Our operators take toothed steel bars off carts and turn them on their side for the next machine. They already have hand-guided lift-assist manipulators; we need a pneumatic clamp end effector to hang from them.

1. Volume: 20 a year.
2. Bars: up to 35 kg, 35 to 65 mm wide, 35 to 120 mm tall, picked at mid-length. They lie on a flat deck with 160 mm free on each side; beyond that, rails stand 60 mm high.
3. Grip: hold three times the heaviest bar's weight when dry at 6 bar, and twice when oily at 5 bar. One flank must stay unmarked; light marks on the other are accepted.
4. Turn the gripped bar through 90 degrees at about 25 degrees a second, adjustable.
5. Supply: clean air at 6 bar through a 10 mm hose. No electricity.
6. Safety: if air fails or the operator lets go, grip and tilt hold. Clamping and release need both hands. A hanging bar cannot be released. A stop button cuts all motion.
7. Host: a level face with four M12 threads on a 100 mm square. Its lift rises when one 10 mm air line is filled and sinks when it is vented; we want this worked from your tool. The host also needs a 4 mm air signal while a bar is held.
8. Height: the jaws' lower edge no more than 1,150 mm below the host's face.
9. Operator: hands can be set at least 600 mm behind the host's centreline, with 120 mm of fore-and-aft and 350 mm of height adjustment. The middle of either hand grip takes 500 N down, back or sideways.
10. Mass: 75 kg at most, without the bar.
11. Cost: about 12,000 euros each, with no more than 1,500 euros of special tooling in total.

The designer's answer:

**How hard to squeeze**

The worst pick is a 35 kg bar hanging straight down, held only by friction: 35 × 9.81 = 343 N. Three times that is 1,030 N.

An 80 mm cylinder at 6 bar pushes 3,016 N. Not all of it arrives, because the jaws reach 137 mm below the cylinder and the guide rods rub under that moment. With 5% seal loss, bush friction of 0.1 and 58.5 mm between the pressure centres on a 35 mm bar, 3,016 × 0.95 / (1 + 2 × 0.1 × 137 / 58.5) = 1,951 N is left.

Two smooth jaws at 0.15 each would hold 585 N, only 1.7 times the weight. Oily, at 0.1 and 5 bar, they would hold 325 N and drop the bar. So one jaw bites. Two bought grippers with pointed teeth, taken at 0.4, face three smooth 42CrMo4 pins on the flank that must stay clean. Together they hold 0.55 × 1,951 = 1,073 N. A 63 mm cylinder with the same losses would hold only 1.9 times the weight.

**Reaching down to the deck**

A cylinder in line with the bar would carry no moment, but the grip line is 8 mm above the deck and the body is 100 mm tall. It therefore goes overhead, under a top plate, with its underside 95 mm up. A bought guided unit with two 30 mm rods takes the moment: 3,016 × 0.137 = 413 N m, or about 78 MPa in each rod.

Two driven jaws would centre the bar but need a second slide. The tool hangs freely and can follow the bar, so the price decides for one moving jaw.

The fixed jaw and top plate are 15.88 mm S355. At stall the plate bends under 3,016 × 0.195 = 588 N m. Through its row of four screw holes, 158 mm of width is left, and the stress is 89 MPa.

When the head is tilted, a 120 mm bar leans on the fixed jaw with 343 × (0.060 − 0.008) = 17.8 N m. The grippers' lowest teeth bear 6 mm below the pins' line and resist about 1,951 × 0.006 = 11.7 N m, so an adjustable rest screw 55 mm up takes the remainder.

**A quarter turn from one whole stroke**

Head and moving jaw come to about 39 kg. If they and the bar all hung at the pins' radius of 279 mm, the tilt would need 74 × 9.81 × 0.279 = 203 N m. A 2-1/2 in cylinder on the 101 mm starting arm gives 192 N m, and 160 N m at 5 bar. A 3-1/4 in one gives 324 N m, and 270 N m at 5 bar. The arm is shortest at the start.

The cylinder stands behind the mast. Its lever pin sits 114.75 mm above the tilt axis, a height at which the full 215.9 mm stroke is exactly 90 degrees. The cylinder's cushioned caps are then the end stops, and no separate ones are needed.

The head swings on two sealed flange bearings on a 30 mm shaft. Cylinder force and weight put about 2 kN on each, 35 mm outside the hub: 26 MPa in the shaft. The two cheeks that carry the bearings are 6061 aluminium, which saves 2.7 kg against steel.

**The mast and the operator's pull**

With the handlebar at its lowest, a 500 N pull acts 1,033 mm below the flange and bends the mast with 517 N m. A 38.1 × 6.35 mm tube has a section modulus of 4,357 mm³, so it sees 119 MPa. With a bar held tilted, the load's own moment of up to 203 N m can add to this and make it 165 MPa. Four gussets relieve the weld at the flange.

With the link raised, the hands are up to 803 mm behind the mast, and a sideways push there twists the handlebar's collar with 402 N m. Pinch friction alone is not trusted with that. An 8 mm cross pin takes 10.5 kN at each shear plane, against 21 kN rated.

**Where the hands go**

An arm in line with the mast would meet the tilt cylinder, so a stub sets it 104 mm aside. This leaves 37 mm between sleeve and cylinder caps. A slider gives 150 mm of reach, and a hinged link swings 30 degrees each way.

The 28.6 mm square arm is weakest at the first hole outside its sleeve. A sideways 500 N makes up to 364 N m there: 181 MPa, before the hole's local rise. The link is locked by a bolt 35.3 mm from its hinge. At 35 kN preload and 0.15 on two faces that bolt holds 371 N m, against 260 N m from the grip.

**Air that remembers**

Without electricity, the logic is six valves on one drilled manifold. Loose valves would need a tube for every link between them.

- A pilot-operated check at the clamp cylinder keeps the grip, and a double check on the tilt barrel locks the tilt.
- The left hand has clamp and release, which get air only through an enable button at the right hand. A pulse valve ends a tied-down enable after 4 s.
- A grip counts as proven when the clamp's piston sees 4.5 bar and a plunger, standing 5 mm ahead of the pins, feels the bar. Only then, or with the jaws sent open, do lift and tilt get air. The same signal goes to the host.
- Pressure in the lift line blocks release while a bar hangs.
- The latching stop vents the pilot of a dump valve, which then cuts and vents the supply of all three drives.

**Twenty a year**

Castings would need patterns that this volume and tooling budget cannot carry. Plates are laser-cut S355 and tubes are sawn; both are welded, and the fits are drilled, reamed or broached afterwards so that weld distortion does not matter. Pins, hub and shaft are turned. Cheeks, manifold, valve blocks and the bleed button's cover are milled from aluminium bar. Cylinders, bearings, valves and grippers are bought.

Dowelled joints use one round hole and one slot, so the spacing of the dowels need not be exact.

**Hoses and order of work**

Clamp hoses are 10 mm and tilt hoses 8 mm. None bends tighter than three diameters. The clamp pair bows to the far side of the pivot and needs the same length at both ends of the tilt. The two sensing tubes cross the tilt axis for the same reason.

The collar slides up the mast from below, so the mast's foot is bolted on after it, with two shoulder screws. The head is built as a unit and hung on the keyed shaft. Tilt cylinder, arm, handlebar and hoses follow. For service, bleed buttons free the jaw without air, and a padlockable valve vents the supply, but not the air held behind the checks. Left bare, the clamp's button would let one finger drop a hanging bar. A cover on one of the cylinder's rear threads therefore hides it in a groove, which also keeps the swivel elbow from turning it out. The cover comes off only for service, with no bar hanging.

**Check against the brief**

1. Volume: met; no piece needs a die or pattern.
2. Bars: met. The gap is 94 mm open and 19 mm closed, and the top plate is 195 mm up, over bars of at most 120 mm. The jaws need at most 136 mm beside a 35 mm bar, and beyond the free strip the clamp cylinder's lowest hose passes about 14 mm above the rails.
3. Grip: 3.1 times dry and 2.4 times oily, by calculation. The dry margin is thin and rests on assumed friction; to be tested. The teeth mark one flank. That the other stays unmarked isn't shown: on a tall, tilted bar the rest screw's hardened dome presses it at a point. That pressure is to be worked out and tried on a bar before release; if it marks, the dome needs a soft cap.
4. Tilt: 90 degrees met, with torque in hand throughout. Speed is set at the flow controls; to be tested.
5. Supply: met at 6 bar. With the grip valve set to 5 bar, a supply that sags to 5 bar might not prove the grip, and lift and tilt would get no air. It is therefore set to 4.5 bar, where the jaws still hold an oily bar with 0.5 × 1,951 × 4.5 / 6 = 732 N, 2.1 times its weight.
6. Safety: the holding of the grip and the release block are provided; leakage and valve settings are to be tested. The stop is missed in part: it cuts the air to all three drives, but the down button can still vent the lift and lower it. A valve that the stop's pilot line holds open must go into the lift line between handle and manifold, where the release block still feels the load; a way to lower a load without air is then needed. The two-hand control is missed in part: there is no half-second simultaneity check between the hands, so with a left button tied down the right hand alone could clamp or release. Two bought two-hand valves with that check, one for each left button, must replace the pulse valve; the left buttons then need air that does not come through the enable button. The valves' places and hoses are to be worked out. The hold of the tilt is missed in part: two short hoses between the tilt checks and the cylinder are not protected by those checks. A pilot-operated check in each cap must replace the double one; the fittings and hose runs for it are to be worked out.
7. Host: face and lift line met, the signal missed in part. After a stop or loss of air the signal ends, though the bar is still held. To the host, a stop looks like a release. The signal must come from air ahead of the dump valve, and the grip valve must sense the pressure behind the clamp's check. If the supply itself fails, there is still no signal. Question to the buyer: is the host safe with a bar held then?
8. Height: met, 1,011 mm.
9. Operator: met with the slider fully out, if the cart ends short of the hands. The hands are then at least 600 mm behind the mast over the upper 430 mm of about 460 mm of height, and 558 mm at the very bottom. In about the lowest 165 mm the grips' ends hang below the rails' tops, so over a cart that reaches under them only some 295 mm of height is left, short of the 350 mm. For such a cart the collar must sit higher on the mast; how much, and the arm's clearance there, are to be worked out. Fore-and-aft travel is 150 mm. For 500 N at mid-grip the stem's 13 mm relief is the tightest spot checked, at 173 of 276 MPa. The same pull at the grip's end would go past yield if the shoulder gave no help.
10. Mass: met by calculation; the pieces add up to about 68 kg. To be weighed.
11. Cost: not costed, nor is the special tooling, a square broach and drill jigs. Both must be priced against the 12,000 and 1,500 euros before release. One driven jaw, stock cylinders and laser-cut plate help to keep the cost down.

None of these changes is in the model below yet. The lift-line valve, two-hand valves, cap checks and host's signal hold up its release; so do the rest screw's trial, the pricing and, if the carts reach under the hands, the higher collar.

design.py (build123d, millimetres) builds the pieces and their assembly, and ends with product, the parts list, where each made piece names the folder of its shop programs. Its other words: bodies: what moves as one, the first standing still; joins: how the copies of a body hold; joints: a tree, each at 0 in the pose drawn; stops: copies that meet at the end of a range; loops: pins that close a linkage; cables: drawn only; order: each copy with the way it comes from, and how far; show: about six seconds of the product at work; stands: false if it is held, hung or bolted down; mounted: what a wall, door or bench holds; part_of: the larger machine; carries: the load of its use; yearly: how many are made in a year; spec: the ratings, loads, sizes and flows of such a product; drives: what moves each axis; tools: tool points with their payload. Part 1 of 4:

FILE: design.py
"""Hand-guided pneumatic clamp for a lift-assist manipulator: it grips a steel bar between two jaws and tilts it through a right angle."""

from math import asin, atan2, cos, degrees, hypot, pi, radians, sin, sqrt, tan

from build123d import *


X, Y, Z = Vector(1, 0, 0), Vector(0, 1, 0), Vector(0, 0, 1)
UP = (Align.CENTER, Align.CENTER, Align.MIN)

# ---------------------------------------------------------------- stock and standards
T_14GA, T_11GA, T_3_16, T_1_4, T_5_16, T_1_2, T_5_8, T_3_4 = 1.9, 3.04, 4.76, 6.35, 7.94, 12.7, 15.88, 19.05  # sheet and plate
# Screws without a locking nut go in with threadlocker; cut edges are deburred.
LEAD, EDGE = 0.5, 1  # lead-in chamfer of holes and seats; chamfer of turned ends
BREAK = 0.3  # chamfer on the cut edges of pieces too long for the tumbler
CORNER = 2  # radius at the corners of cut plates
M4, M5, M6, M8, M10, M12, M14, M16 = (4, 0.7), (5, 0.8), (6, 1), (8, 1.25), (10, 1.5), (12, 1.75), (14, 2), (16, 2)  # diameter, pitch
M12_FINE, M14_FINE, M16_FINE = (12, 1), (14, 1), (16, 1.5)
UNF_3_8, UNF_3_4, NPT_1_2 = (9.525, 1.058), (19.05, 1.588), (21.34, 1.814)  # 3/8-24, 3/4-16 and 1/2-14
G18, G14 = (9.73, 0.907), (13.16, 1.337)  # ISO 228 ports G1/8 and G1/4; the fittings' ISO 7 tapers, sealed with paste, are drawn parallel
TAP_DRILL = {M4: 3.3, M5: 4.2, M6: 5, M8: 6.8, M10: 8.5, M12: 10.2, M14: 12, M16: 14, M14_FINE: 13, G18: 8.8, G14: 11.8}
CLEAR = {M4: 4.5, M6: 6.6, M8: 8.5, M10: 11, M12: 13.5, M14: 15.5}
TAP_DEPTH = {M4: 11, M5: 12, M6: 14}  # blind threads
PORT_DEPTH = {G18: 7.5, G14: 11, NPT_1_2: 13.5}  # thread in an air port
SOCKET_HEAD = {4: (7, 3), 5: (8.5, 4), 6: (10, 5), 8: (13, 6), 10: (16, 8), 12: (18, 10), 14: (21, 12)}  # ISO 4762: head, key
NUT = {8: (13, 6.8, 9.2, 4), 12: (18, 10.8, 14.4, 6)}  # across flats, hexagon, locking nut, thin nut
WASHER = {4: (4.3, 9, 0.8), 6: (6.4, 12, 1.6), 10: (10.5, 20, 2), 14: (15, 28, 2.5)}  # ISO 7089: bore, outside, thickness
DOWEL_D, DOWEL_L, DOWEL_IN = 10, 20, 9  # ISO 2338, m6 in H7 holes; DOWEL_IN is what stands in the thinner part
DOWEL_SHORT, DOWEL_LONG = DOWEL_IN + 1, DOWEL_L - DOWEL_IN + 1  # blind holes shut them in at both ends
DOWEL_SLOT = 12  # the second dowel of each pair enters a slot this long, which takes up the error in their distance
KEY_W, KEY_H, KEY_L, KEY_SEAT, KEY_HUB = 8, 7, 50, 4, 3.3  # DIN 6885 A
BUSH_OD, BUSH_L = 22, 16  # sintered bush, sold r7 for an H7 eye and shut in by the fork's ears
FITTED_D, FITTED_L, FITTED_STUD, FITTED_HEAD, FITTED_NECK = 10, 50, 13, (16, 7), (6.25, 2.8)  # ISO 7379 shoulder screw in an H7 hole
SPRING_PIN_D, SPRING_PIN_L, SPRING_PIN_WALL, SPRING_PIN_LEAD, SPRING_PIN_SLOT = 8, 50, 1.5, 1.8, 0.96  # ISO 8752
FLANGE_NUT_S, FLANGE_NUT_M, FLANGE_NUT_DC, FLANGE_NUT_EDGE = 18, 12, 26, 1.8  # DIN 6923 M12
BAND_D, BAND_W, BAND_T, BAND_BEND, BAND_HOLE, BAND_SCREW, BAND_END = 8, 10, 1.2, 1, 4.4, 12, 17  # nylon P-clip
CORD, FACE_RING, FACE_RING_DEPTH, CARTRIDGE_RING, NOSE_RING, CARTRIDGE_GROOVE = 1.5, 6, 1.2, 9.5, 7.5, 2  # O-rings, squeezed 20% on a face and 17% on a cartridge
CLIP_GROOVE, CLIP_SLOT, CLIP_T, CLIP_LUG, CLIP_BACK, CLIP_EYE, CLIP_EAR, CLIP_GAP = 15.2, 1.1, 1, 3.7, 2.2, 1.7, 3.4, 3.3  # DIN 471 for a 16 mm pin
REAR_GROOVE, REAR_SLOT, REAR_CLIP_T = 17.88, 1.17, 1.07  # retaining ring 5100-75 for a 3/4 in pin

# ---------------------------------------------------------------- top plate and jaws
JAW_Z = 0  # heights count from the jaws' lower edge, x and y from the mast's axis
FIXED_W, FIXED_H = 324, 195
PLATE_X0, PLATE_X1, PLATE_W = -70, 281, 202
UNDER_Z = JAW_Z + FIXED_H
PLATE_Z = UNDER_Z + T_5_8
MOVING_X, MOVING_H = 124, 192
TOE_T, TOE_W = 15.875, 25.4
SIDE_L, MIDDLE_L = 78, 100  # toes and their pins
SIDE_Y = (FIXED_W - SIDE_L) / 2
PIN_D, PIN_FLAT, PIN_END, PIN_TAP, PIN_DRILL = 16, 5.5, 14, 9, 10.8  # flat from the axis; screws from the ends
PIN_Z = JAW_Z + TOE_T / 2
FOOT_W, FOOT_L = 44, 328
# Two flat, toothed grippers are let into the foot. They face the pins from below to above their line, so the bar cannot roll about it
GRIPPER_W, GRIPPER_T, GRIPPER_Y, GRIPPER_PROUD, GRIPPER_PLAY, GRIPPER_SINK = 20, 12, 36, 1, 0.2, 6.5
TOOTH_PITCH, TOOTH_TIP = 4, 0.1  # the teeth are pointed, so that they bite into the bar
TOOTH_H = (TOOTH_PITCH - TOOTH_TIP) / 2
FOOT_NECK = FOOT_W + GRIPPER_PROUD - GRIPPER_T
PIN_X = PLATE_X0 + T_5_8 + TOE_W + PIN_FLAT
PIN_LINE, GRIPPER_LINE = PIN_X + PIN_D / 2, MOVING_X - FOOT_W - GRIPPER_PROUD
BEAD_LEG, BEAD_CROWN, BEAD_SHORT = 6, 0.6, 2  # the jaws' fillet welds are left as laid, and stop short of the edges
REST_AT, REST_L, REST_HEAD, REST_DOME = (SIDE_Y, 55), 60, 8, 2  # a screw, set to the bar's flank, bears a tall bar when the head is tilted
JAW_SCREWS = [(x, y) for x in (-42, 42) for y in (-30, 30)]  # about the cylinder's axis
JAW_DOWELS = [(-42, 0), (42, 0)]
FLAT_HEAD, JAW_SINK = 2.24, 1  # ISO 10642: a head is so many diameters across; the jaw's screws lie below its face
SENSE_AT, SENSE_HOLE = (67, 20), 12.5  # the part-present valve feels the bar's base, between two toes of the fixed jaw
SHOE_D, SHOE_TIP_D, SHOE_RAMP, SHOE_RIM, SHOE_SINK = 30, 10, 6, 3, 0.3  # its shoe's rim lies behind the pins, so a bar's edge meets only the ramp
TUBE_CLIP_AT = (104, 165)  # its two tubes are clipped to the jaw's back
TUBE_CLIP_SCREW = (TUBE_CLIP_AT[0] + BAND_SCREW, TUBE_CLIP_AT[1])

# ---------------------------------------------------------------- clamp cylinder
BORE, ROD_D, SPIGOT_D, DRILLING, AIR_BAR = 80, 25, 16, 6, 6  # the pistons are screwed on the rods' spigots
BLOCK_L, BLOCK_H, CLAMP_STROKE = 122, 100, 75
BLOCK_X, AXIS_Z = PLATE_X1 - BLOCK_L, UNDER_Z - BLOCK_H / 2
BLOCK_WALL, REAR_CAP_D, REAR_CAP_L, BARREL_R = 18, 86, 12, 49
CAP_THREAD = (REAR_CAP_D, 1.5)
CLAMP_PISTON = BLOCK_L - BLOCK_WALL - REAR_CAP_L - CLAMP_STROKE
GUIDE_D, GUIDE_Y, GUIDE_OUT, GUIDE_BUSH_D, GUIDE_BUSH_L = 30, 75, 25, 36, 58  # two bushes to a rod
TOOLING_T, TOOLING_W, TOOLING_H, TOOLING_GAP = 14, 190, 88, 1.95  # the plate that ties the three rods
MOUNT_Y, MOUNT_PITCH = 87, 76
MOUNT_X = BLOCK_X + BLOCK_L / 2
MOUNT_SCREWS = [(MOUNT_X + k * MOUNT_PITCH / 2, y) for k in (-1, 1) for y in (-MOUNT_Y, MOUNT_Y)]
MOUNT_DOWELS = [(MOUNT_X, y) for y in (-MOUNT_Y, MOUNT_Y)]
REAR_PORT_Y, REAR_PORT_Z, REAR_HOLE_Z, ADAPTOR_L = 49, -30, 30, 16
BLEED_COVER_T, BLEED_COVER_L = 3, 40  # it hides the clamp check's bleed button, and is held by one of the cylinder's rear threads
BLEED_COVER_X, BLEED_COVER_Y, BLEED_COVER_WING = (-14.2, 10), (-17.5, 9), -9  # its edges and the back of its wing, from the screw
BLEED_GROOVE = (-11.9, -13.7, -5.7)  # floor and sides

# ---------------------------------------------------------------- tilt cylinder: NFPA T3.6.7, 3-1/4 in bore, 1 in rod with female end, mount MP1
PIVOT_Z, TILT_X, TILT_RANGE = PLATE_Z + 76, -101, 90
TILT_BORE, TILT_ROD_D, TILT_STROKE, TILT_PISTON = 82.55, 25.4, 215.9, 31.75
CAP_W, CAP_R, HEAD_L, CAP_L, CAP_PORT, TIE_PITCH = 95.25, 14, 44.45, 31.75, 17.5, 70.1  # the standard's E, G, J and R; the ports count from the barrel
ROD_OUT, ROD_THREAD, ROD_FLATS = 34.9, 28.6, 22.2  # its WF, A and D
REAR_PIN_D, REAR_PIN_OUT, REAR_GAP, REAR_FORK_W = 19.05, 31.75, 32.2, 64  # its CD, L, CB and the width over both ears
BARREL_L, BARREL_FLAT = TILT_STROKE + TILT_PISTON, 45
TILT_L = HEAD_L + BARREL_L + CAP_L
EYE_R, EAR_R, FORK_GAP, FORK_W = 18, 16, 16.6, 39
CLEVIS_L, CLEVIS_THROAT, CLEVIS_STUD, CLEVIS_RELIEF_D, CLEVIS_RELIEF = 31, 20, 25, 16.5, 3  # its stud is screwed home on the rod's end
PIN_SPAN = CLEVIS_L + ROD_OUT + TILT_L + REAR_PIN_OUT
# The lever is so high that the whole stroke turns the head through a right angle: the cylinder's cushioned caps are the tilt's stops.
LEVER_H = round((sqrt(2 * (PIN_SPAN + TILT_STROKE) ** 2 - (PIN_SPAN - 2 * TILT_X) ** 2) - PIN_SPAN) / 2, 2)
ROD_PIN_Z = PIVOT_Z + LEVER_H
TILT_Z, REAR_PIN_Z = ROD_PIN_Z + CLEVIS_L + ROD_OUT, ROD_PIN_Z + PIN_SPAN
PIVOT_PIN_D, PIVOT_HEAD, PIVOT_HEAD_L, PIVOT_TAIL, PIVOT_PLAY = 16, 3, 6, 7, 0.05  # a running fit in the bush
BOSS_D, BOSS_L, BOSS_HOLE, BOSS_EYE_R, REAR_BUSH_OD, REAR_BUSH_L = 31.75, 31, 32, 28, 22.225, 31.75  # the bracket's eye
CHECK_Z, CHECK_L, CHECK_W, CHECK_T, CHECK_PORT = 128, 110, 32, 28, 12  # double pilot check valve on the barrel
CHECK_FOOT = 5  # it stands on two studs of the rail
CHECK_SCREWS = [(y, CHECK_L / 2 + z) for y, z in ((-10, -20), (10, 20))]

# ---------------------------------------------------------------- yoke and pivot
CHEEK_L, CHEEK_H, CHEEK_T, YOKE_W, CHEEK_HOLE = 98, 144, 22, 116, 45
TIE_PLAY = 0.4  # the tie block drops in between the doweled cheeks
CHEEK_Y, TIE_W, TIE_H = (YOKE_W - CHEEK_T) / 2, YOKE_W - 2 * CHEEK_T - TIE_PLAY, 27
CHEEK_SCREW_X, CHEEK_DOWEL_X, TIE_SCREW_Y = (-34, 0, 34), (-17, 17), (-20, 20)
EDGE_HOLE_Z, EDGE_TAP = (38, 108), 20  # tapped in both edges of each cheek
YOKE_TAP, MIDDLE_TAP = 22, 16.5  # the middle screws end under the bearing screws
BEARING_L, BEARING_W, BEARING_PITCH, BEARING_HOLE, BEARING_FLANGE, BEARING_HUB, BEARING_BOSS = 112.5, 84, 90.5, 11.5, 12.5, 20.5, 73  # flange unit FLCTE30
INSERT_D, INSERT_W, INSERT_Z, RING_D, RING_Z, RING_L, COLLAR_D, COLLAR_L = 62, 18, 11.4, 40.7, 2.4, 35.8, 44, 16  # its insert, of size 206
GRUB_Z, GRUB_L = 32, 6  # in the locking collar
SHAFT_D, SHAFT_L, SHAFT_PLAY = 30, 198, 0.03  # a slip fit in the hub and the bearings
HUB_D, HUB_L, HUB_FLAT = 76, 68, 28
SPACER_D, SPACER_BORE, SPACER_PLAY = 38, 30.2, 0.4
SPACER_L = (YOKE_W - HUB_L) / 2 + RING_Z - SPACER_PLAY
SOCKET_D, SOCKET_BORE, SOCKET_L = 50.8, 38.5, 83
SOCKET_Z, CROSS_BOLT_Z = PIVOT_Z + HUB_FLAT, (31, 55)
LEVER_Z0 = PLATE_Z + TIE_H
LEVER_X = -CHEEK_L / 2 - T_1_2

# ---------------------------------------------------------------- mast and air logic
MAST_D, MAST_WALL, FLANGE_Z = 38.1, 6.35, PLATE_Z + 800
MAST_L = FLANGE_Z - 3 - SOCKET_Z
FLANGE_W, FLANGE_PITCH, FLANGE_HOLE = 140, 100, 38.5  # four M12 on a 100 mm square, to the host
GUSSET_W, GUSSET_H, GUSSET_TOE, GUSSET_SNIPE = 44, 70, 6, 9  # four of them take the mast's bending off the flange's weld
BRACKET_H = 80
LOGIC_Z, LOGIC_PLATE_W, LOGIC_PLATE_H = PLATE_Z + 600, 116, 80
MANIFOLD_W, MANIFOLD_H, MANIFOLD_T, PORT_PITCH, RISER_D, PAD_HOLE, VALVE_T = 236, 102, 24, 22, 8, 5, 22
GRIP_ROW, LOW_ROW, MID_ROW, HIGH_ROW, CLAMP_ROW, DRIVE_ROW = 18, 36, 42, 48, 68, 89  # heights of the holes in the valves' face
# Each line is a port in the lower edge: its thread, and how far it is drilled up.
LINES = {"stop": (G18, LOW_ROW), "lift supply": (G14, DRIVE_ROW), "tilt supply": (G18, DRIVE_ROW), "enable supply": (G18, DRIVE_ROW), "part present": (G18, MID_ROW),
         "clamp": (G14, CLAMP_ROW), "open": (G14, LOW_ROW), "clamp pilot": (G18, CLAMP_ROW), "release pilot": (G18, LOW_ROW), "lift": (G14, MID_ROW)}
LINE_X = {name: (k - (len(LINES) - 1) / 2) * PORT_PITCH for k, name in enumerate(LINES)}
# Ports in the upper edge, by the line under each: its thread, and how far it is drilled down. The first is the inlet; two meet their lines, and two are plugged.
DROPS = {"stop": (G14, HIGH_ROW), "part present": (G18, MID_ROW), "open": (G18, HIGH_ROW), "release pilot": (G18, HIGH_ROW), "lift": (G14, MID_ROW)}
VALVES = {  # the holes that each valve covers, as (line, height); its screws; its lower and upper edge
    "grip": ([("clamp", GRIP_ROW), ("open", GRIP_ROW)], [(22, 13), (22, 23)], (8, 28)),
    "dump": ([("stop", HIGH_ROW), ("enable supply", MID_ROW), ("stop", LOW_ROW)], [(-88, 36), (-44, 50)], (29, 56)),
    "run": ([("part present", MID_ROW), ("open", LOW_ROW), ("open", HIGH_ROW), ("clamp pilot", MID_ROW)], [(0, 42), (44, 42)], (29, 56)),
    "load": ([("release pilot", LOW_ROW), ("release pilot", HIGH_ROW), ("lift", MID_ROW)], [(88, 36), (88, 48)], (29, 56)),
    "clamp": ([(line, CLAMP_ROW) for line in ("enable supply", "clamp", "open", "clamp pilot", "release pilot")], [(-22, 68), (66, 68)], (58, 78)),
    "drive": ([(line, DRIVE_ROW) for line in ("lift supply", "enable supply", "tilt supply", "part present", "open")], [(-88, 89), (22, 89)], (79, 99))}
VALVE_PORTS = [(LINE_X[line], y) for ports, _, _ in VALVES.values() for line, y in ports]
VALVE_SCREWS = [at for _, screws, _ in VALVES.values() for at in screws]
MANIFOLD_SCREWS = [(x, y) for x in (-44, 44) for y in (20, 60)]
COVER_DEPTH, COVER_SCREW_Y, COVER_SCREW_Z, COVER_EDGE, COVER_R = 56, (26, 76), 19, 8, 4
FUSE_L, FUSE_FLATS, LIFT_CHECK_L, PULSE_L, PULSE_FLATS = 48, 22, 18, 22, 17  # valves that are screwed between a port and its fitting

# ---------------------------------------------------------------- handlebar
COLLAR_Z, COLLAR_H, COLLAR_BOSS, COLLAR_BOSS_W = PLATE_Z + 221, 50, 31, 34
PINCH_Y, PINCH_W, PINCH_H, PINCH_END, SLIT = 34, 26, 15, 43, 2
COLLAR_BORE, COLLAR_PIN_Z = 38.3, 10  # a cross pin takes the steering torque
ARM_Y, ARM_Z, ARM_W, SLEEVE_W = -104, PLATE_Z + 242, 28.575, 38.1
TUBE_WALL, TUBE_R = 4.76, 5.5  # of both square tubes
SLIDE_BORE, GIB_PLAY = 28.8, 0.03  # sleeve and slider are broached after welding, for the cold-drawn, unpainted arm
SLIDE_PLAY = SLIDE_BORE - ARM_W
SLEEVE_Y, SLEEVE_Z = ARM_Y - SLIDE_PLAY / 2, ARM_Z - SLIDE_PLAY / 2  # screws hold the arm hard against the sleeve's far and upper walls
SLIDER_Y = ARM_Y + SLIDE_PLAY / 2 - GIB_PLAY  # four brass screws in the slider's far wall take up its side play
STUB_L = -SLEEVE_Y - SLEEVE_W / 2 - COLLAR_BOSS
SLEEVE_X0, SLEEVE_L = -59, 78
SLIDER_X0, REACH = -295, 150
STOP_RING_L, STOP_RING_OPENING = T_5_16, 24  # welded to the arm's end from inside its opening, so that the slider meets a clean face
STOP_RING_TRIM = (SLEEVE_W - ARM_W) / 2  # its lower side is flush with the arm and has no weld, so that the raised link passes under it
SLIDER_L = SLEEVE_X0 - REACH - SLIDER_X0
ARM_X0, ARM_L = SLIDER_X0, 312
ARM_BOLT_X, ARM_PITCH = -46, 29  # the bolt comes from behind, into a thread through both walls of the arm
JACK_X, JACK_L = (-51, 12), 6  # under the sleeve
GIBS, GIB_L = [(x, z) for x in (8, SLIDER_L - 8) for z in (-6.5, 6.5)], 5  # above and below the arm's holes
ARM_HOLE_X = [ARM_BOLT_X + (1 - k) * ARM_PITCH for k in range(10)]
SLIDER_HOLE_X = [x - SLIDER_X0 for x in ARM_HOLE_X[-3:]]
LOCK_X, LOCK_HOLE, WELD_NUT_H = 38, 10.5, 6.5  # from the slider's outer end
LOCK_L, LOCK_STUD, LOCK_TIP = 45, 15, 1.5  # so short a lever passes the tilt cylinder at every reach
HINGE_X, HINGE_Z, HINGE_HOLE = -283, PLATE_Z + 196, 12.2
LINK_SLOPE, LINK_SWING, LINK_OFFSET, LINK_START, LINK_END, COPE = 35, 30, 21, 72, 311, 6
LOCK_BOLT = (32, 15)  # from the hinge, along and across the link
QUADRANT_RIM, SLOT_W = 13.5, 12.7  # the rim stands this far from the slot's middle
LINK_GAP, FORK_SAW, FORK_SAW_AT = 0.05, 125, (-9, 27)  # the fork's slot is sawn to suit its own quadrant
FORK_WIDE, FORK_NECK = 35, 6  # its cheeks bear a sideways pull on a grip even if they slip on the quadrant; its neck is as wide as the link
FORK_SPIGOT, FORK_SPIGOT_W, FORK_BEVEL = 10, 18.8, 3.5  # the spigot enters the link and backs a bevelled butt weld all round
LINK_VENT_X = LINK_START + FORK_SPIGOT
BAR_D, BAR_WALL, BAR_BEND, BAR_SPAN, BAR_END, BAR_RISE = 25.4, 3.4, 50.8, 430, 89, 33
PAD_W, PAD_TOP, PAD_END = 50, -19, 106  # handle bracket, measured down the grip from the tube's end
PAD_VENT = 5  # lets the air out of the crossbar as it is welded
VB_T, VB_W, VB_L = 38, 50, 95  # valve block
VB_Z = PAD_END - VB_L
BUTTON_Y, BUTTON_Z, BUTTON_TRAVEL, CARTRIDGE_D, CARTRIDGE_L = 12, 30, 3, 12, 22.5
VB_GALLERY_X, VB_PORT_X, VB_DRILLING, CARTRIDGE_TAP, CARTRIDGE_SEAT = 8, 22, 4, 9, CARTRIDGE_L + 1
NOSE_D, NOSE_STEP = 10, 18.3  # the seat steps down behind its port, so that no O-ring passes the port's edge
CARTRIDGE_STEP = CARTRIDGE_TAP + 1.5 * M14_FINE[1]  # the floor of the thread's core hole
RING_LEAD, RING_LEAD_ANGLE = 1.1, 20  # ISO 3601-2 lead-in with rounded edges at both steps; the O-rings go in greased
RING_FLARE = RING_LEAD * tan(radians(RING_LEAD_ANGLE))
RING_MOUTHS = [(CARTRIDGE_D, CARTRIDGE_STEP), (NOSE_D, NOSE_STEP)]  # each sealing bore, and how deep it begins
CARTRIDGE_THREAD, CARTRIDGE_PORT = 10.5, VB_PORT_X - VB_T - T_11GA  # from under its hexagon
CARTRIDGE_SEAL, NOSE_SEAL = CARTRIDGE_PORT + 3.6, CARTRIDGE_PORT - 4.5
VB_SCREWS = [(y, z) for y in (-15, 15) for z in (52, 84)]
SIDE_SCREWS, SIDE_T, SIDE_Z, SIDE_HALF = [(26, 62), (26, 82)], 14, 72, 16  # a valve on each block's side: enable on the right, stop on the left
SHROUD_D, SHROUD_BORE, SHROUD_H, STOP_HEAD_D = 21, 18, 12, 30
GUARD_W, GUARD_L, GUARD_H, GUARD_R, GUARD_HOLE = 52, 46, 34, 18, 14.5
STEM_D, STEM_L, STEM_STUD, GRIP_D = 25.4, 138, 27, 33
STEM_RELIEF_D, STEM_RELIEF, STUD_LEAD, STEM_TAP, STEM_CROSS, STEM_CROSS_Z = 13, 3, 1.5, 30, 6, 126
STRAP_Y, STRAP_SHIFT, STRAP_DROP, STRAP_W = -146, -74, 86, 26  # tilt valve strap, from the middle of the crossbar
ROCKER_W, ROCKER_H, ROCKER_T, ROCKER_SCREWS = 56, 36, 28, (-16, 16)
HEX_OF = {G18: 14, G14: 17, NPT_1_2: 22}  # push-in fittings
STUD_OF = {G18: 6, G14: 7, NPT_1_2: 10}
ELBOW_H, ELBOW_REACH, PILOT_REACH, STRAIGHT_H, TUBE_IN = 14, 23, 19, 21, 12
BLEED_D, BLEED_H = 6, 4  # buttons that let trapped air out; they are drawn as part of their valves
CHECK_OUT = CAP_W / 2 + ELBOW_H - BARREL_FLAT - CHECK_FOOT  # the check valve's outlets line up with the elbows on the caps


# ================================================================ features
def hole(at, along, d, depth, lead=0.0):
    """A plain hole from a point on a face, with a chamfered mouth."""
    with Locations(Plane(Vector(at), z_dir=along)):
        Cylinder(d / 2, depth, align=UP, mode=Mode.SUBTRACT)
        if lead:
            Cone(d / 2 + lead, d / 2, lead, align=UP, mode=Mode.SUBTRACT)


def countersink(thread, sunk=0):
    """The chamfer of a clearance hole that takes a flat head."""
    return round((FLAT_HEAD * thread[0] - CLEAR[thread]) / 2 + sunk, 2)


def drill_depth(thread, depth):
    """A blind tapped hole is drilled two pitches deeper than its thread."""
    return round(depth + 2 * thread[1], 1)


def tapped(at, along, thread, depth):
    hole(at, along, thread[0], depth)
    hole(at, along, TAP_DRILL[thread], drill_depth(thread, depth))


def dowel_seats(first, second, along, depth):
    """A hole locates the piece on its first dowel; a slot that points at the hole clocks it on the second."""
    hole(first, along, DOWEL_D, depth, LEAD)
    face = Plane(Vector(second), x_dir=Vector(first) - Vector(second), z_dir=along)
    for flare, amount, taper in ((0, depth, 0), (2 * LEAD, LEAD, 45)):
        with BuildSketch(face) as outline:
            SlotOverall(DOWEL_SLOT + flare, DOWEL_D + flare)
        extrude(outline.sketch, amount=amount, taper=taper, mode=Mode.SUBTRACT)


def boss(at, along, d, length):
    with Locations(Plane(Vector(at), z_dir=along)):
        Cylinder(d / 2, length, align=UP)


def block(x0, x1, y0, y1, z0, z1, mode=Mode.ADD):
    with Locations((x0, y0, z0)):
        Box(x1 - x0, y1 - y0, z1 - z0, align=Align.MIN, mode=mode)


def hexagon(flats, z, height, mode=Mode.ADD):
    with BuildSketch(Plane.XY.offset(z)) as outline:
        RegularPolygon(flats / 2, 6, major_radius=False)
    extrude(outline.sketch, amount=height, mode=mode)


def turned(*profile):
    """A solid of revolution from (radius, z) points."""
    with BuildPart() as part:
        with BuildSketch(Plane.XZ):
            Polygon(*profile, align=None)
        revolve(axis=Axis.Z)
    return part.part


def ring(bore, d, z0, z1):
    return turned((bore / 2, z0), (d / 2, z0), (d / 2, z1), (bore / 2, z1))


def square_tube(width, x0, x1, bore=None):
    bore = bore or width - 2 * TUBE_WALL
    with BuildSketch(Plane.YZ.offset(x0)) as section:
        RectangleRounded(width, width, TUBE_R)
        RectangleRounded(bore, bore, TUBE_R - TUBE_WALL, mode=Mode.SUBTRACT)
    extrude(section.sketch, amount=x1 - x0)


def channel(t, width, height, length):
    """A U of sheet t thick, width inside: its base lies on z = 0, its wings rise, and it runs along y about 0."""
    with BuildSketch(Plane.XZ) as section:
        with Locations((0, height)):
            RectangleRounded(width + 2 * t, 2 * height, 2 * t)
            RectangleRounded(width, 2 * height - 2 * t, t, mode=Mode.SUBTRACT)
            Rectangle(2 * width, 2 * height, align=(Align.CENTER, Align.MIN), mode=Mode.SUBTRACT)
    extrude(section.sketch, amount=length / 2, both=True)


def pin_screws(length, middle=0):
    return [middle - length / 2 + PIN_END, middle + length / 2 - PIN_END]


FIXED_SCREW_Y = pin_screws(SIDE_L, -SIDE_Y) + pin_screws(MIDDLE_L) + pin_screws(SIDE_L, SIDE_Y)
YOKE_SCREWS = [(x, y) for y in (-CHEEK_Y, CHEEK_Y) for x in CHEEK_SCREW_X] + [(0, y) for y in TIE_SCREW_Y]
YOKE_DOWELS = [(x, y) for y in (-CHEEK_Y, CHEEK_Y) for x in CHEEK_DOWEL_X]
LEVER_SCREWS = [(y, PLATE_Z + z - PIVOT_Z) for y in (-CHEEK_Y, CHEEK_Y) for z in EDGE_HOLE_Z]
JAW_AXIS = AXIS_Z - JAW_Z


# ================================================================ clamp head
def top_plate_outline():
    with BuildSketch() as outline:
        with Locations(((PLATE_X0 + PLATE_X1) / 2, 0)):
            RectangleRounded(PLATE_X1 - PLATE_X0, PLATE_W, CORNER)
    return outline.sketch


def make_top_plate():
    with BuildPart() as plate:
        extrude(top_plate_outline(), amount=T_5_8)
        chamfer(plate.edges().filter_by(Plane.XY), BREAK)
        for at in MOUNT_SCREWS:
            hole(at, Z, CLEAR[M14], T_5_8)
        for at in YOKE_SCREWS:
            hole(at, Z, CLEAR[M10], T_5_8)
        dowel_seats(*MOUNT_DOWELS, Z, DOWEL_SHORT)
        for at in YOKE_DOWELS:
            hole((*at, T_5_8), -Z, DOWEL_D, DOWEL_SHORT, LEAD)
    return plate.part


def make_fixed_jaw():
    with BuildPart() as jaw:
        with BuildSketch():
            RectangleRounded(FIXED_W, FIXED_H, CORNER, align=(Align.CENTER, Align.MIN))
        extrude(amount=T_5_8)
        for y in FIXED_SCREW_Y:
            hole((y, TOE_T / 2), Z, CLEAR[M6], T_5_8)
        hole(SENSE_AT, Z, SENSE_HOLE, T_5_8)
        hole(REST_AT, Z, M12[0], T_5_8)
        tapped(TUBE_CLIP_SCREW, Z, M4, TAP_DEPTH[M4])
    return jaw.part


def toe(length):
    with BuildPart() as bar:
        Box(length, TOE_T, TOE_W, align=UP)
        for x in pin_screws(length):
            hole((x, 0), Z, CLEAR[M6], TOE_W)
    return bar.part


def make_side_toe():
    return toe(SIDE_L)


def make_middle_toe():
    return toe(MIDDLE_L)


def bead(seam):
    """A fillet weld in the corner between the faces x = 0 and y = 0."""
    with BuildPart() as weld:
        with BuildSketch():
            with BuildLine():
                Polyline((0, BEAD_LEG), (0, 0), (BEAD_LEG, 0))
                SagittaArc((0, BEAD_LEG), (BEAD_LEG, 0), BEAD_CROWN)
            make_face()
        extrude(amount=seam / 2 - BEAD_SHORT, both=True)
    return weld.part


def contact_pin(length):
    with BuildPart() as pin:
        Cylinder(PIN_D / 2, length)
        chamfer(pin.edges().filter_by(GeomType.CIRCLE), EDGE)
        block(-PIN_D, -PIN_FLAT, -PIN_D, PIN_D, -length, length, Mode.SUBTRACT)  # the seat
        for z in pin_screws(length):
            hole((-PIN_FLAT, 0, z), X, M6[0], PIN_TAP)
            hole((-PIN_FLAT, 0, z), X, TAP_DRILL[M6], PIN_DRILL)
    return pin.part


def make_side_pin():
    return contact_pin(SIDE_L)


def make_middle_pin():
    return contact_pin(MIDDLE_L)


SHOE_T = SHOE_RIM + SHOE_RAMP


def make_sense_shoe():
    with BuildPart() as shoe:
        Cylinder(SHOE_D / 2, SHOE_RIM, align=UP)
        with Locations((0, 0, SHOE_RIM)):
            Cone(SHOE_D / 2, SHOE_TIP_D / 2, SHOE_RAMP, align=UP)
        hole((0, 0, SHOE_T), -Z, CLEAR[M4], SHOE_T, countersink(M4, SHOE_SINK))
    return shoe.part


def make_moving_jaw():
    with BuildPart() as jaw:
        with BuildSketch():
            RectangleRounded(PLATE_W, MOVING_H, CORNER, align=(Align.CENTER, Align.MIN))
        extrude(amount=T_3_4)
        for x, y in JAW_SCREWS:
            hole((x, JAW_AXIS + y), Z, CLEAR[M12], T_3_4, countersink(M12, JAW_SINK))
        dowel_seats(*[(x, JAW_AXIS + y, T_3_4) for x, y in JAW_DOWELS], -Z, DOWEL_LONG)
    return jaw.part


def foot_outline():
    with BuildSketch() as outline:
        RectangleRounded(FOOT_W, FOOT_L, CORNER, align=(Align.MAX, Align.CENTER))
    return outline.sketch


def make_foot():
    seat_w = GRIPPER_W + GRIPPER_PLAY
    with BuildPart() as foot:
        extrude(foot_outline(), amount=T_5_8)
        chamfer(foot.edges().filter_by(Plane.XY), BREAK)
        for y in (-GRIPPER_Y, GRIPPER_Y):
            block(-FOOT_W, -FOOT_NECK, y - seat_w / 2, y + seat_w / 2, 0, T_5_8, Mode.SUBTRACT)
            tapped((-FOOT_NECK, y, GRIPPER_W / 2), X, M5, TAP_DEPTH[M5])
    return foot.part


def make_bleed_cover():
    """About its screw. The button lies in the groove of its wing, so that the elbow cannot swivel it out."""
    (x0, x1), (y0, y1), (floor, low, high) = BLEED_COVER_X, BLEED_COVER_Y, BLEED_GROOVE
    with BuildPart() as cover:
        block(x0, x1, y0, y1, 0, BLEED_COVER_T)
        block(x0, BLEED_COVER_WING, y0, y1, 0, BLEED_COVER_L)
        block(x0, floor, low, high, 0, BLEED_COVER_L, Mode.SUBTRACT)
        hole((0, 0), Z, CLEAR[M10], BLEED_COVER_T)
    return cover.part


# ================================================================ yoke and pivot
def make_cheek():
    """About the pivot; both cheeks are alike."""
    low = PLATE_Z - PIVOT_Z
    with BuildPart() as cheek:
        block(-CHEEK_L / 2, CHEEK_L / 2, low, low + CHEEK_H, 0, CHEEK_T)
        hole((0, 0, CHEEK_T), -Z, CHEEK_HOLE, CHEEK_T, LEAD)
        for y in (-BEARING_PITCH / 2, BEARING_PITCH / 2):
            hole((0, y), Z, M10[0], CHEEK_T)
        for side in (-1, 1):
            for z in EDGE_HOLE_Z:
                tapped((side * CHEEK_L / 2, low + z, CHEEK_T / 2), -side * X, M10, EDGE_TAP)
        for x in CHEEK_SCREW_X:
            tapped((x, low, CHEEK_T / 2), Y, M10, YOKE_TAP if x else MIDDLE_TAP)
        dowel_seats(*[(x, low, CHEEK_T / 2) for x in CHEEK_DOWEL_X], Y, DOWEL_LONG)
    return cheek.part


def make_tie_block():
    with BuildPart() as tie:
        Box(CHEEK_L, TIE_W, TIE_H, align=UP)
        for y in TIE_SCREW_Y:
            tapped((0, y), Z, M10, MIDDLE_TAP)
    return tie.part


def make_lever_plate():
    with BuildPart() as plate:
        with BuildSketch():
            with Locations((0, LEVER_Z0 - PIVOT_Z)):
                RectangleRounded(YOKE_W, CHEEK_H - TIE_H, CORNER, align=(Align.CENTER, Align.MIN))
        extrude(amount=T_1_2)
        for at in LEVER_SCREWS:
            hole(at, Z, CLEAR[M10], T_1_2)
    return plate.part


def make_lever_lug():
    """About the pivot."""
    eye, top, low = LEVER_H, PLATE_Z + CHEEK_H - PIVOT_Z - 8, LEVER_Z0 - PIVOT_Z + 8
    with BuildPart() as lug:
        with BuildSketch():
            Polygon((LEVER_X, low), (LEVER_X, top), (TILT_X + EYE_R, eye - 28), (TILT_X + EYE_R, eye), (TILT_X - EYE_R, eye),
                    (TILT_X - 10, top), (LEVER_X - 12, low), align=None)
            with Locations((TILT_X, eye)):
                Circle(EYE_R)
        extrude(amount=T_5_8)
        hole((TILT_X, eye, T_5_8), -Z, BUSH_OD, T_5_8, LEAD)
    return lug.part


def make_hub():
    with BuildPart() as hub:
        Cylinder(HUB_D / 2, HUB_L)
        Cylinder(SHAFT_D / 2, HUB_L, mode=Mode.SUBTRACT)
        chamfer(hub.edges().filter_by(GeomType.CIRCLE), EDGE)
        block(-HUB_D, HUB_D, HUB_FLAT, HUB_D, -HUB_L, HUB_L, Mode.SUBTRACT)  # seat of the socket
        block(0, SHAFT_D / 2 + KEY_HUB, -KEY_W / 2, KEY_W / 2, -HUB_L, HUB_L, Mode.SUBTRACT)  # DIN 6885 keyway
        hole((0, 0), X, M10[0], HUB_D)
    return hub.part


def make_socket():
    with BuildPart() as socket:
        Cylinder(SOCKET_D / 2, SOCKET_L, align=UP)
        Cylinder(SOCKET_BORE / 2, SOCKET_L, align=UP, mode=Mode.SUBTRACT)
        chamfer(socket.edges().group_by(Axis.Z)[-1], EDGE)
        for z in CROSS_BOLT_Z:
            hole((-SOCKET_D, 0, z), X, FITTED_D, 2 * SOCKET_D)
    return socket.part


def make_shaft():
    with BuildPart() as shaft:
        Cylinder((SHAFT_D - SHAFT_PLAY) / 2, SHAFT_L)
        chamfer(shaft.edges().filter_by(GeomType.CIRCLE), EDGE)
        with BuildSketch(Plane.YZ.offset(SHAFT_D / 2 - KEY_SEAT)):
            SlotOverall(KEY_L, KEY_W, rotation=90)  # DIN 6885 keyseat
        extrude(amount=KEY_H, mode=Mode.SUBTRACT)
    return shaft.part


def make_spacer():
    with BuildPart() as spacer:
        Cylinder(SPACER_D / 2, SPACER_L, align=UP)
        hole((0, 0, SPACER_L), -Z, SPACER_BORE, SPACER_L, LEAD)
    return spacer.part


CLIP_PLAY = 0.2  # between a fork and its circlip


def headed_pin(d, fork_w, groove, slot):
    """From under its head, along -z."""
    with BuildPart() as pin:
        boss((0, 0), Z, d + 2 * PIVOT_HEAD, PIVOT_HEAD_L)
        boss((0, 0), -Z, d - PIVOT_PLAY, fork_w + PIVOT_TAIL)
        ends = pin.edges().filter_by(GeomType.CIRCLE).group_by(Axis.Z)
        chamfer(ends[0] + ends[-1], EDGE)
        add(ring(groove, d, -fork_w - CLIP_PLAY - slot, -fork_w - CLIP_PLAY), mode=Mode.SUBTRACT)
    return pin.part


def make_pivot_pin():
    return headed_pin(PIVOT_PIN_D, FORK_W, CLIP_GROOVE, CLIP_SLOT)


def ear_outline(r, z_pin, z_root):
    with BuildSketch(Plane.XZ) as ear:
        with Locations((0, z_pin)):
            Circle(r)
        with Locations((0, (z_pin + z_root) / 2)):
            Rectangle(2 * r, abs(z_root - z_pin))
    return ear.sketch


def make_rod_clevis():
    """About its pin; the stud points up."""
    with BuildPart() as clevis:
        extrude(ear_outline(EAR_R, 0, CLEVIS_L), amount=FORK_W / 2, both=True)
        boss((0, 0, CLEVIS_L), Z, UNF_3_4[0], CLEVIS_STUD)
        chamfer(clevis.edges().group_by(Axis.Z)[-1], STUD_LEAD)
        add(ring(CLEVIS_RELIEF_D, FORK_W, CLEVIS_L, CLEVIS_L + CLEVIS_RELIEF), mode=Mode.SUBTRACT)
        block(-EAR_R, EAR_R, -FORK_GAP / 2, FORK_GAP / 2, -EAR_R, CLEVIS_THROAT, Mode.SUBTRACT)
        hole((0, -FORK_W / 2, 0), Y, PIVOT_PIN_D, FORK_W, LEAD)
    return clevis.part


# ================================================================ mast and air logic
def make_mast():
    with BuildPart() as mast:
        Cylinder(MAST_D / 2, MAST_L, align=UP)
        Cylinder(MAST_D / 2 - MAST_WALL, MAST_L, align=UP, mode=Mode.SUBTRACT)
        for z in CROSS_BOLT_Z:
            hole((-MAST_D, 0, z), X, FITTED_D, 2 * MAST_D)
        hole((-MAST_D, 0, COLLAR_Z + COLLAR_PIN_Z - SOCKET_Z), X, SPRING_PIN_D, 2 * MAST_D)
    return mast.part


def make_mast_flange():
    with BuildPart() as flange:
        with BuildSketch():
            RectangleRounded(FLANGE_W, FLANGE_W, 10)
            Circle(FLANGE_HOLE / 2, mode=Mode.SUBTRACT)
            with GridLocations(FLANGE_PITCH, FLANGE_PITCH, 2, 2):
                Circle(CLEAR[M12] / 2, mode=Mode.SUBTRACT)
        extrude(amount=T_1_2)
    return flange.part


def make_gusset():
    """From the corner between mast and flange: x outward, y down the mast."""
    with BuildPart() as gusset:
        with BuildSketch():
            Polygon((GUSSET_SNIPE, 0), (GUSSET_W, 0), (GUSSET_W, GUSSET_TOE), (GUSSET_TOE, GUSSET_H), (0, GUSSET_H), (0, GUSSET_SNIPE), align=None)
        extrude(amount=T_1_4)
    return gusset.part


def make_cylinder_bracket():
    """About the cylinder's rear pin."""
    root, r = -TILT_X - MAST_D / 2, BOSS_EYE_R
    with BuildPart() as bracket:
        with BuildSketch():
            Polygon((0, -r), (root, -r), (root, BRACKET_H - r), (root - 10, BRACKET_H - r), (-r * sin(radians(25)), r * cos(radians(25))), align=None)
            Circle(r)
            Circle(BOSS_HOLE / 2, mode=Mode.SUBTRACT)
        extrude(amount=T_5_8)
    return bracket.part


def make_eye_boss():
    with BuildPart() as eye:
        Cylinder(BOSS_D / 2, BOSS_L, align=UP)
        hole((0, 0, BOSS_L), -Z, REAR_BUSH_OD, BOSS_L, LEAD)
    return eye.part


def make_logic_plate():
    with BuildPart() as plate:
        with BuildSketch():
            RectangleRounded(LOGIC_PLATE_W, LOGIC_PLATE_H, 6, align=(Align.CENTER, Align.MIN))
            with Locations(*MANIFOLD_SCREWS):
                Circle(CLEAR[M6] / 2, mode=Mode.SUBTRACT)
        extrude(amount=T_3_16)
    return plate.part


OVERRUN = 3  # a drilling goes this far past the one it meets


def make_manifold():
    mid = MANIFOLD_T / 2
    with BuildPart() as manifold:
        block(-MANIFOLD_W / 2, MANIFOLD_W / 2, 0, MANIFOLD_H, 0, MANIFOLD_T)
        for name, (thread, y) in LINES.items():
            tapped((LINE_X[name], 0, mid), Y, thread, PORT_DEPTH[thread])
            hole((LINE_X[name], 0, mid), Y, RISER_D, y + OVERRUN)
        for name, (thread, y) in DROPS.items():
            tapped((LINE_X[name], MANIFOLD_H, mid), -Y, thread, PORT_DEPTH[thread])
            hole((LINE_X[name], MANIFOLD_H, mid), -Y, RISER_D, MANIFOLD_H - y + OVERRUN)
        for at in VALVE_PORTS:
            hole((*at, MANIFOLD_T), -Z, PAD_HOLE, mid)
            hole((*at, MANIFOLD_T), -Z, FACE_RING + 2 * CORD, FACE_RING_DEPTH)
        for at in VALVE_SCREWS:
            tapped((*at, MANIFOLD_T), -Z, M4, TAP_DEPTH[M4])
        for at in MANIFOLD_SCREWS:
            tapped(at, Z, M6, TAP_DEPTH[M6])
        for side in (-1, 1):
            for y in COVER_SCREW_Y:
                tapped((side * MANIFOLD_W / 2, y, COVER_SCREW_Z), -side * X, M4, TAP_DEPTH[M4])
    return manifold.part


COVER_H = COVER_DEPTH - COVER_SCREW_Z + COVER_EDGE


def make_logic_cover():
    with BuildPart() as cover:
        channel(T_14GA, MANIFOLD_W, COVER_H, MANIFOLD_H)
        fillet(cover.edges().filter_by(Axis.X).group_by(Axis.Z)[-1], COVER_R)
        for y in COVER_SCREW_Y:
            hole((-MANIFOLD_W, y - MANIFOLD_H / 2, COVER_H - COVER_EDGE), X, CLEAR[M4], 2 * MANIFOLD_W)
    return cover.part


# ================================================================ handlebar
PINCH_Z = (PINCH_H / 2, COLLAR_H - PINCH_H / 2)
COLLAR_FILLET, PINCH_R = 10, 6


def collar_outline():
    with BuildSketch() as outline:
        Circle(SOCKET_D / 2)
        Rectangle(COLLAR_BOSS_W, COLLAR_BOSS, align=(Align.CENTER, Align.MAX))
        Rectangle(PINCH_W, PINCH_END, align=(Align.CENTER, Align.MIN))
        fillet([v for v in outline.vertices() if v.Y and abs(hypot(v.X, v.Y) - SOCKET_D / 2) < 0.01], COLLAR_FILLET)
    return outline.sketch


def make_mast_collar():
    with BuildPart() as collar:
        extrude(collar_outline(), amount=COLLAR_H)
        hole((0, 0, COLLAR_H), -Z, COLLAR_BORE, COLLAR_H, LEAD)
        hole((-SOCKET_D, 0, COLLAR_PIN_Z), X, SPRING_PIN_D, 2 * SOCKET_D)
        with BuildSketch(Plane.YZ):
            with Locations((SOCKET_D / 2, COLLAR_H / 2)):
                RectangleRounded(PINCH_END, COLLAR_H - 2 * PINCH_H, PINCH_R, align=(Align.MIN, Align.CENTER))  # parts the two pinch lugs
        extrude(amount=SOCKET_D, both=True, mode=Mode.SUBTRACT)
        block(-SLIT / 2, SLIT / 2, 0, PINCH_END, 0, COLLAR_H, Mode.SUBTRACT)
        for z in PINCH_Z:
            hole((0, PINCH_Y, z), X, CLEAR[M8], SOCKET_D)
            hole((0, PINCH_Y, z), -X, M8[0], SOCKET_D)
    return collar.part


def make_stub():
    with BuildPart() as stub:
        Box(ARM_W, ARM_W, STUB_L, align=UP)
    return stub.part


def make_arm_sleeve():
    with BuildPart() as sleeve:
        square_tube(SLEEVE_W, SLEEVE_X0, SLEEVE_X0 + SLEEVE_L, SLIDE_BORE)
        hole((ARM_BOLT_X, 0, 0), Y, CLEAR[M10], SLEEVE_W)
        for x in ARM_HOLE_X[:2]:
            hole((x, 0, 0), -Y, CLEAR[M8], SLEEVE_W)
        for x in JACK_X:
            hole((x, 0, 0), -Z, M6[0], SLEEVE_W)
    return sleeve.part


def make_arm():
    with BuildPart() as arm:
        square_tube(ARM_W, ARM_X0, ARM_X0 + ARM_L)
        for x in ARM_HOLE_X:
            for side in (-1, 1):
                hole((x, side * ARM_W / 2, 0), -side * Y, M10[0] if x == ARM_BOLT_X else CLEAR[M8], ARM_W / 2, BREAK)
    return arm.part


def make_stop_ring():
    with BuildPart() as stop:
        with BuildSketch():
            with Locations((0, STOP_RING_TRIM / 2)):
                RectangleRounded(SLEEVE_W, SLEEVE_W - STOP_RING_TRIM, TUBE_R)
                RectangleRounded(STOP_RING_OPENING, STOP_RING_OPENING - STOP_RING_TRIM, TUBE_R - TUBE_WALL / 2, mode=Mode.SUBTRACT)
        extrude(amount=STOP_RING_L)
    return stop.part


def make_slider():
    with BuildPart() as slider:
        square_tube(SLEEVE_W, 0, SLIDER_L, SLIDE_BORE)
        hole((LOCK_X, 0), Z, LOCK_HOLE, SLEEVE_W)
        for x in SLIDER_HOLE_X:
            hole((x, 0), -Y, CLEAR[M8], SLEEVE_W)
        for x, z in GIBS:
            hole((x, 0, z), Y, M5[0], SLEEVE_W)
    return slider.part


LOCK_R = hypot(*LOCK_BOLT)
LOCK_ANGLE = 180 + LINK_SLOPE - degrees(atan2(LOCK_BOLT[1], LOCK_BOLT[0]))
QUADRANT_TOP, QUADRANT_TAIL = ARM_Z - SLEEVE_W / 2 - HINGE_Z, 14


def make_quadrant():
    """About the handlebar's hinge. Its tail runs the length of the slider."""
    x0, x1, low = SLIDER_X0 - HINGE_X, SLIDER_X0 + SLIDER_L - HINGE_X - CORNER, QUADRANT_TOP - QUADRANT_TAIL
    first, last = LOCK_ANGLE - LINK_SWING, LOCK_ANGLE + LINK_SWING
    slot = Edge.make_circle(LOCK_R, start_angle=first, end_angle=last)
    with BuildPart() as quadrant:
        with BuildSketch():
            with BuildLine():
                upper = CenterArc(slot @ 0, QUADRANT_RIM, 90, first - 90)
                CenterArc((0, 0), LOCK_R + QUADRANT_RIM, first, last - first)
                lower = CenterArc(slot @ 1, QUADRANT_RIM, last, 90)
                rise = PolarLine(lower @ 1, low - (lower @ 1).Y, last - 180, length_mode=LengthMode.VERTICAL)
                Polyline(rise @ 1, (x1 - 10, low), (x1, QUADRANT_TOP - 5), (x1, QUADRANT_TOP), (x0, QUADRANT_TOP), (x0 - 1, (upper @ 0).Y), upper @ 0)
            make_face()
            SlotArc(slot, SLOT_W, mode=Mode.SUBTRACT)
        extrude(amount=T_1_2)
        hole((0, 0, T_1_2), -Z, HINGE_HOLE, T_1_2, LEAD)
    return quadrant.part


FORK_SLOT, FORK_ANGLE, FORK_BLEND = T_1_2 + 2 * LINK_GAP, 25, 12
FORK_SHOULDER = 100  # its upper edge is eased with this radius, to clear the arm when the link is fully raised


def fork_outline(end):
    """About the hinge, with x along the link."""
    r = ARM_W / 2
    low, high = LINK_OFFSET - r, LINK_OFFSET + r
    with BuildSketch() as outline:
        with BuildLine():
            nose = CenterArc((0, 0), r, 90 + FORK_ANGLE, 180)
            under = PolarLine(nose @ 1, low - (nose @ 1).Y, FORK_ANGLE, length_mode=LengthMode.VERTICAL)
            over = PolarLine(nose @ 0, high - (nose @ 0).Y, FORK_ANGLE, length_mode=LengthMode.VERTICAL)
            Polyline(under @ 1, (end, low), (end, high), over @ 1)
        make_face()
        for edge, radius in ((under, FORK_BLEND), (over, FORK_SHOULDER)):
            fillet(outline.vertices().sort_by_distance(edge @ 1)[0], radius)
    return outline.sketch


def make_link_fork():
    with BuildPart() as fork:
        extrude(fork_outline(LINK_START - FORK_NECK), amount=FORK_WIDE / 2, both=True)
        with BuildSketch(Plane.YZ.offset(LINK_START)):
            with Locations((LINK_OFFSET, 0)):
                Rectangle(ARM_W, ARM_W)
        extrude(amount=-FORK_NECK)
        chamfer(fork.faces().sort_by(Axis.X)[-1].edges(), FORK_BEVEL)
        with BuildSketch(Plane.YZ.offset(LINK_START)):
            with Locations((LINK_OFFSET, 0)):
                RectangleRounded(FORK_SPIGOT_W, FORK_SPIGOT_W, EDGE)
        extrude(amount=FORK_SPIGOT)
        with Locations(FORK_SAW_AT):
            Cylinder(FORK_SAW / 2, FORK_SLOT, mode=Mode.SUBTRACT)
        for at in ((0, 0), LOCK_BOLT):
            hole((*at, FORK_WIDE / 2), -Z, HINGE_HOLE, FORK_WIDE)
    return fork.part

LINK_TIP = LINK_END - BAR_D / 2 + COPE


def make_link():
    with BuildPart() as link:
        square_tube(ARM_W, LINK_START, LINK_TIP)
        hole((LINK_END, 0, -ARM_W), Z, BAR_D, 2 * ARM_W)  # coped to the crossbar
        hole((LINK_VENT_X, 0, -ARM_W), Z, CLEAR[M8], 2 * ARM_W)
    return link.part


def make_crossbar():
    with BuildPart() as bar:
        with BuildLine() as path:
            FilletPolyline((BAR_END, -BAR_SPAN / 2), (0, -BAR_SPAN / 2), (0, BAR_SPAN / 2), (BAR_END, BAR_SPAN / 2), radius=BAR_BEND)
        with BuildSketch(Plane((BAR_END, -BAR_SPAN / 2, 0), z_dir=-X)):
            Circle(BAR_D / 2)
            Circle(BAR_D / 2 - BAR_WALL, mode=Mode.SUBTRACT)
        sweep(path=path.wire())
    return bar.part


def make_handle_bracket():
    with BuildPart() as bracket:
        with BuildSketch():
            with Locations((0, PAD_TOP)):
                RectangleRounded(PAD_W, PAD_END - PAD_TOP, 5, align=(Align.CENTER, Align.MIN))
            Circle(PAD_VENT / 2, mode=Mode.SUBTRACT)
            with Locations(*[(y, VB_Z + z) for y, z in VB_SCREWS]):
                Circle(CLEAR[M6] / 2, mode=Mode.SUBTRACT)
        extrude(amount=T_5_16)
    return bracket.part


def make_valve_block():
    """x toward the operator, z down the grip. A cross gallery feeds the foot of both cartridges; each has its own port on top."""
    with BuildPart() as body:
        block(0, VB_T, -VB_W / 2, VB_W / 2, 0, VB_L)
        for y in (-BUTTON_Y, BUTTON_Y):
            hole((VB_T, y, BUTTON_Z), -X, M14_FINE[0], CARTRIDGE_TAP)
            hole((VB_T, y, BUTTON_Z), -X, TAP_DRILL[M14_FINE], CARTRIDGE_STEP)
            hole((VB_T, y, BUTTON_Z), -X, CARTRIDGE_D, NOSE_STEP)
            hole((VB_T, y, BUTTON_Z), -X, NOSE_D, CARTRIDGE_SEAT)
            for d, depth in RING_MOUTHS:
                with Locations(Plane((VB_T - depth, y, BUTTON_Z), z_dir=-X)):
                    Cone(d / 2 + RING_FLARE, d / 2, RING_LEAD, align=UP, mode=Mode.SUBTRACT)
            hole((VB_T, y, BUTTON_Z), -X, VB_DRILLING, VB_T - VB_GALLERY_X)
            tapped((VB_PORT_X, y), Z, G18, PORT_DEPTH[G18])
            hole((VB_PORT_X, y), Z, VB_DRILLING, BUTTON_Z)
        for side in (-1, 1):
            tapped((VB_GALLERY_X, side * VB_W / 2, BUTTON_Z), -side * Y, G18, PORT_DEPTH[G18])
            hole((VB_GALLERY_X, side * VB_W / 2, BUTTON_Z), -side * Y, VB_DRILLING, VB_W / 2)
        for x, z in SIDE_SCREWS:
            tapped((x, VB_W / 2, z), -Y, M4, TAP_DEPTH[M4])
        for y, z in VB_SCREWS:
            tapped((0, y, z), X, M6, TAP_DEPTH[M6])
        tapped((VB_T / 2, 0, VB_L), -Z, M16, STEM_TAP)
    return body.part


def make_button_guard():
    with BuildPart() as guard:
        channel(T_11GA, GUARD_W, GUARD_H, GUARD_L)
        fillet(guard.edges().filter_by(Axis.X).group_by(Axis.Z)[-1], GUARD_R)
        for x in (-BUTTON_Y, BUTTON_Y):
            hole((x, 0), Z, GUARD_HOLE, T_11GA)
    return guard.part


def make_grip_stem():
    """From its shoulder; the stud points to -z."""
    with BuildPart() as stem:
        boss((0, 0), Z, STEM_D, STEM_L)
        boss((0, 0), -Z, M16[0], STEM_STUD)
        chamfer(stem.edges().group_by(Axis.Z)[-1], EDGE)
        chamfer(stem.edges().group_by(Axis.Z)[0], STUD_LEAD)
        add(ring(STEM_RELIEF_D, STEM_D, -STEM_RELIEF, 0), mode=Mode.SUBTRACT)
        hole((-STEM_D, 0, STEM_CROSS_Z), X, STEM_CROSS, 2 * STEM_D)  # for a tommy bar
    return stem.part


def make_valve_strap():
    """From the crossbar's axis down to the tilt valve."""
    with BuildPart() as strap:
        with BuildSketch():
            SlotCenterPoint((STRAP_SHIFT / 2, -STRAP_DROP / 2), (0, 0), STRAP_W)
            Rectangle(STRAP_W + 10, STRAP_W)
            with Locations((STRAP_SHIFT, -STRAP_DROP)):
                RectangleRounded(ROCKER_W, ROCKER_H, 4)
                with Locations(*[(x, 0) for x in ROCKER_SCREWS]):
                    Circle(CLEAR[M6] / 2, mode=Mode.SUBTRACT)
        extrude(amount=T_5_16)
    return strap.part


# ================================================================ bought: standard parts
def cap_screw(d, length):
    head, key = SOCKET_HEAD[d]
    with BuildPart() as screw:
        add(turned((0, -length), (d / 2 - 0.5, -length), (d / 2, 0.5 - length), (d / 2, 0), (head / 2, 0), (head / 2, 0.9 * d), (head / 2 - 0.1 * d, d), (0, d)))
        hexagon(key, d, -0.55 * d, Mode.SUBTRACT)
    return screw.part


def flat_screw(d, length):
    r = FLAT_HEAD * d / 2
    with BuildPart() as screw:
        add(turned((0, -length), (0.4 * d, -length), (d / 2, 0.1 * d - length), (d / 2, d / 2 - r), (r, 0), (0, 0)))
        hexagon(round(4 * d / 3) / 2, 0, -0.36 * d, Mode.SUBTRACT)
    return screw.part


def set_screw(d, length):
    with BuildPart() as screw:
        add(turned((0, -length), (d / 2 - 0.6, -length), (d / 2, 0.6 - length), (d / 2, 0), (0, 0)))
        hexagon(d / 2, 0, -0.5 * min(d, length), Mode.SUBTRACT)
    return screw.part


def nut(d, flats, height, crown=0):
    with BuildPart() as body:
        hexagon(flats, 0, height)
        edge = 0.08 * flats
        add(turned((0, 0), (flats / 2, 0), (flats / 2 + edge, edge * 0.8), (flats / 2 + edge, height - edge * 0.8), (flats / 2, height), (0, height)), mode=Mode.INTERSECT)
        if crown:
            with Locations((0, 0, height)):
                Cone(0.47 * flats, 0.4 * flats, crown - height, align=UP)
        hole((0, 0), Z, d, 2 * flats)
    return body.part


def locking_nut(d):
    return nut(d, *NUT[d][:3])


def thin_nut(d):
    return nut(d, NUT[d][0], NUT[d][3])


def make_flange_nut():
    with BuildPart() as body:
        hexagon(FLANGE_NUT_S, 0, FLANGE_NUT_M)
        Cone(0.475 * FLANGE_NUT_S + sqrt(3) * FLANGE_NUT_M, 0.475 * FLANGE_NUT_S, FLANGE_NUT_M, align=UP, mode=Mode.INTERSECT)
        Cylinder(FLANGE_NUT_DC / 2, FLANGE_NUT_EDGE, align=UP)  # the teeth under the flange are left off
        with Locations((0, 0, FLANGE_NUT_EDGE)):
            Cone(FLANGE_NUT_DC / 2, FLANGE_NUT_S / 2, 0.22 * (FLANGE_NUT_DC - FLANGE_NUT_S), align=UP)
        hole((0, 0), Z, M12[0], FLANGE_NUT_M, 0.6)
    return body.part
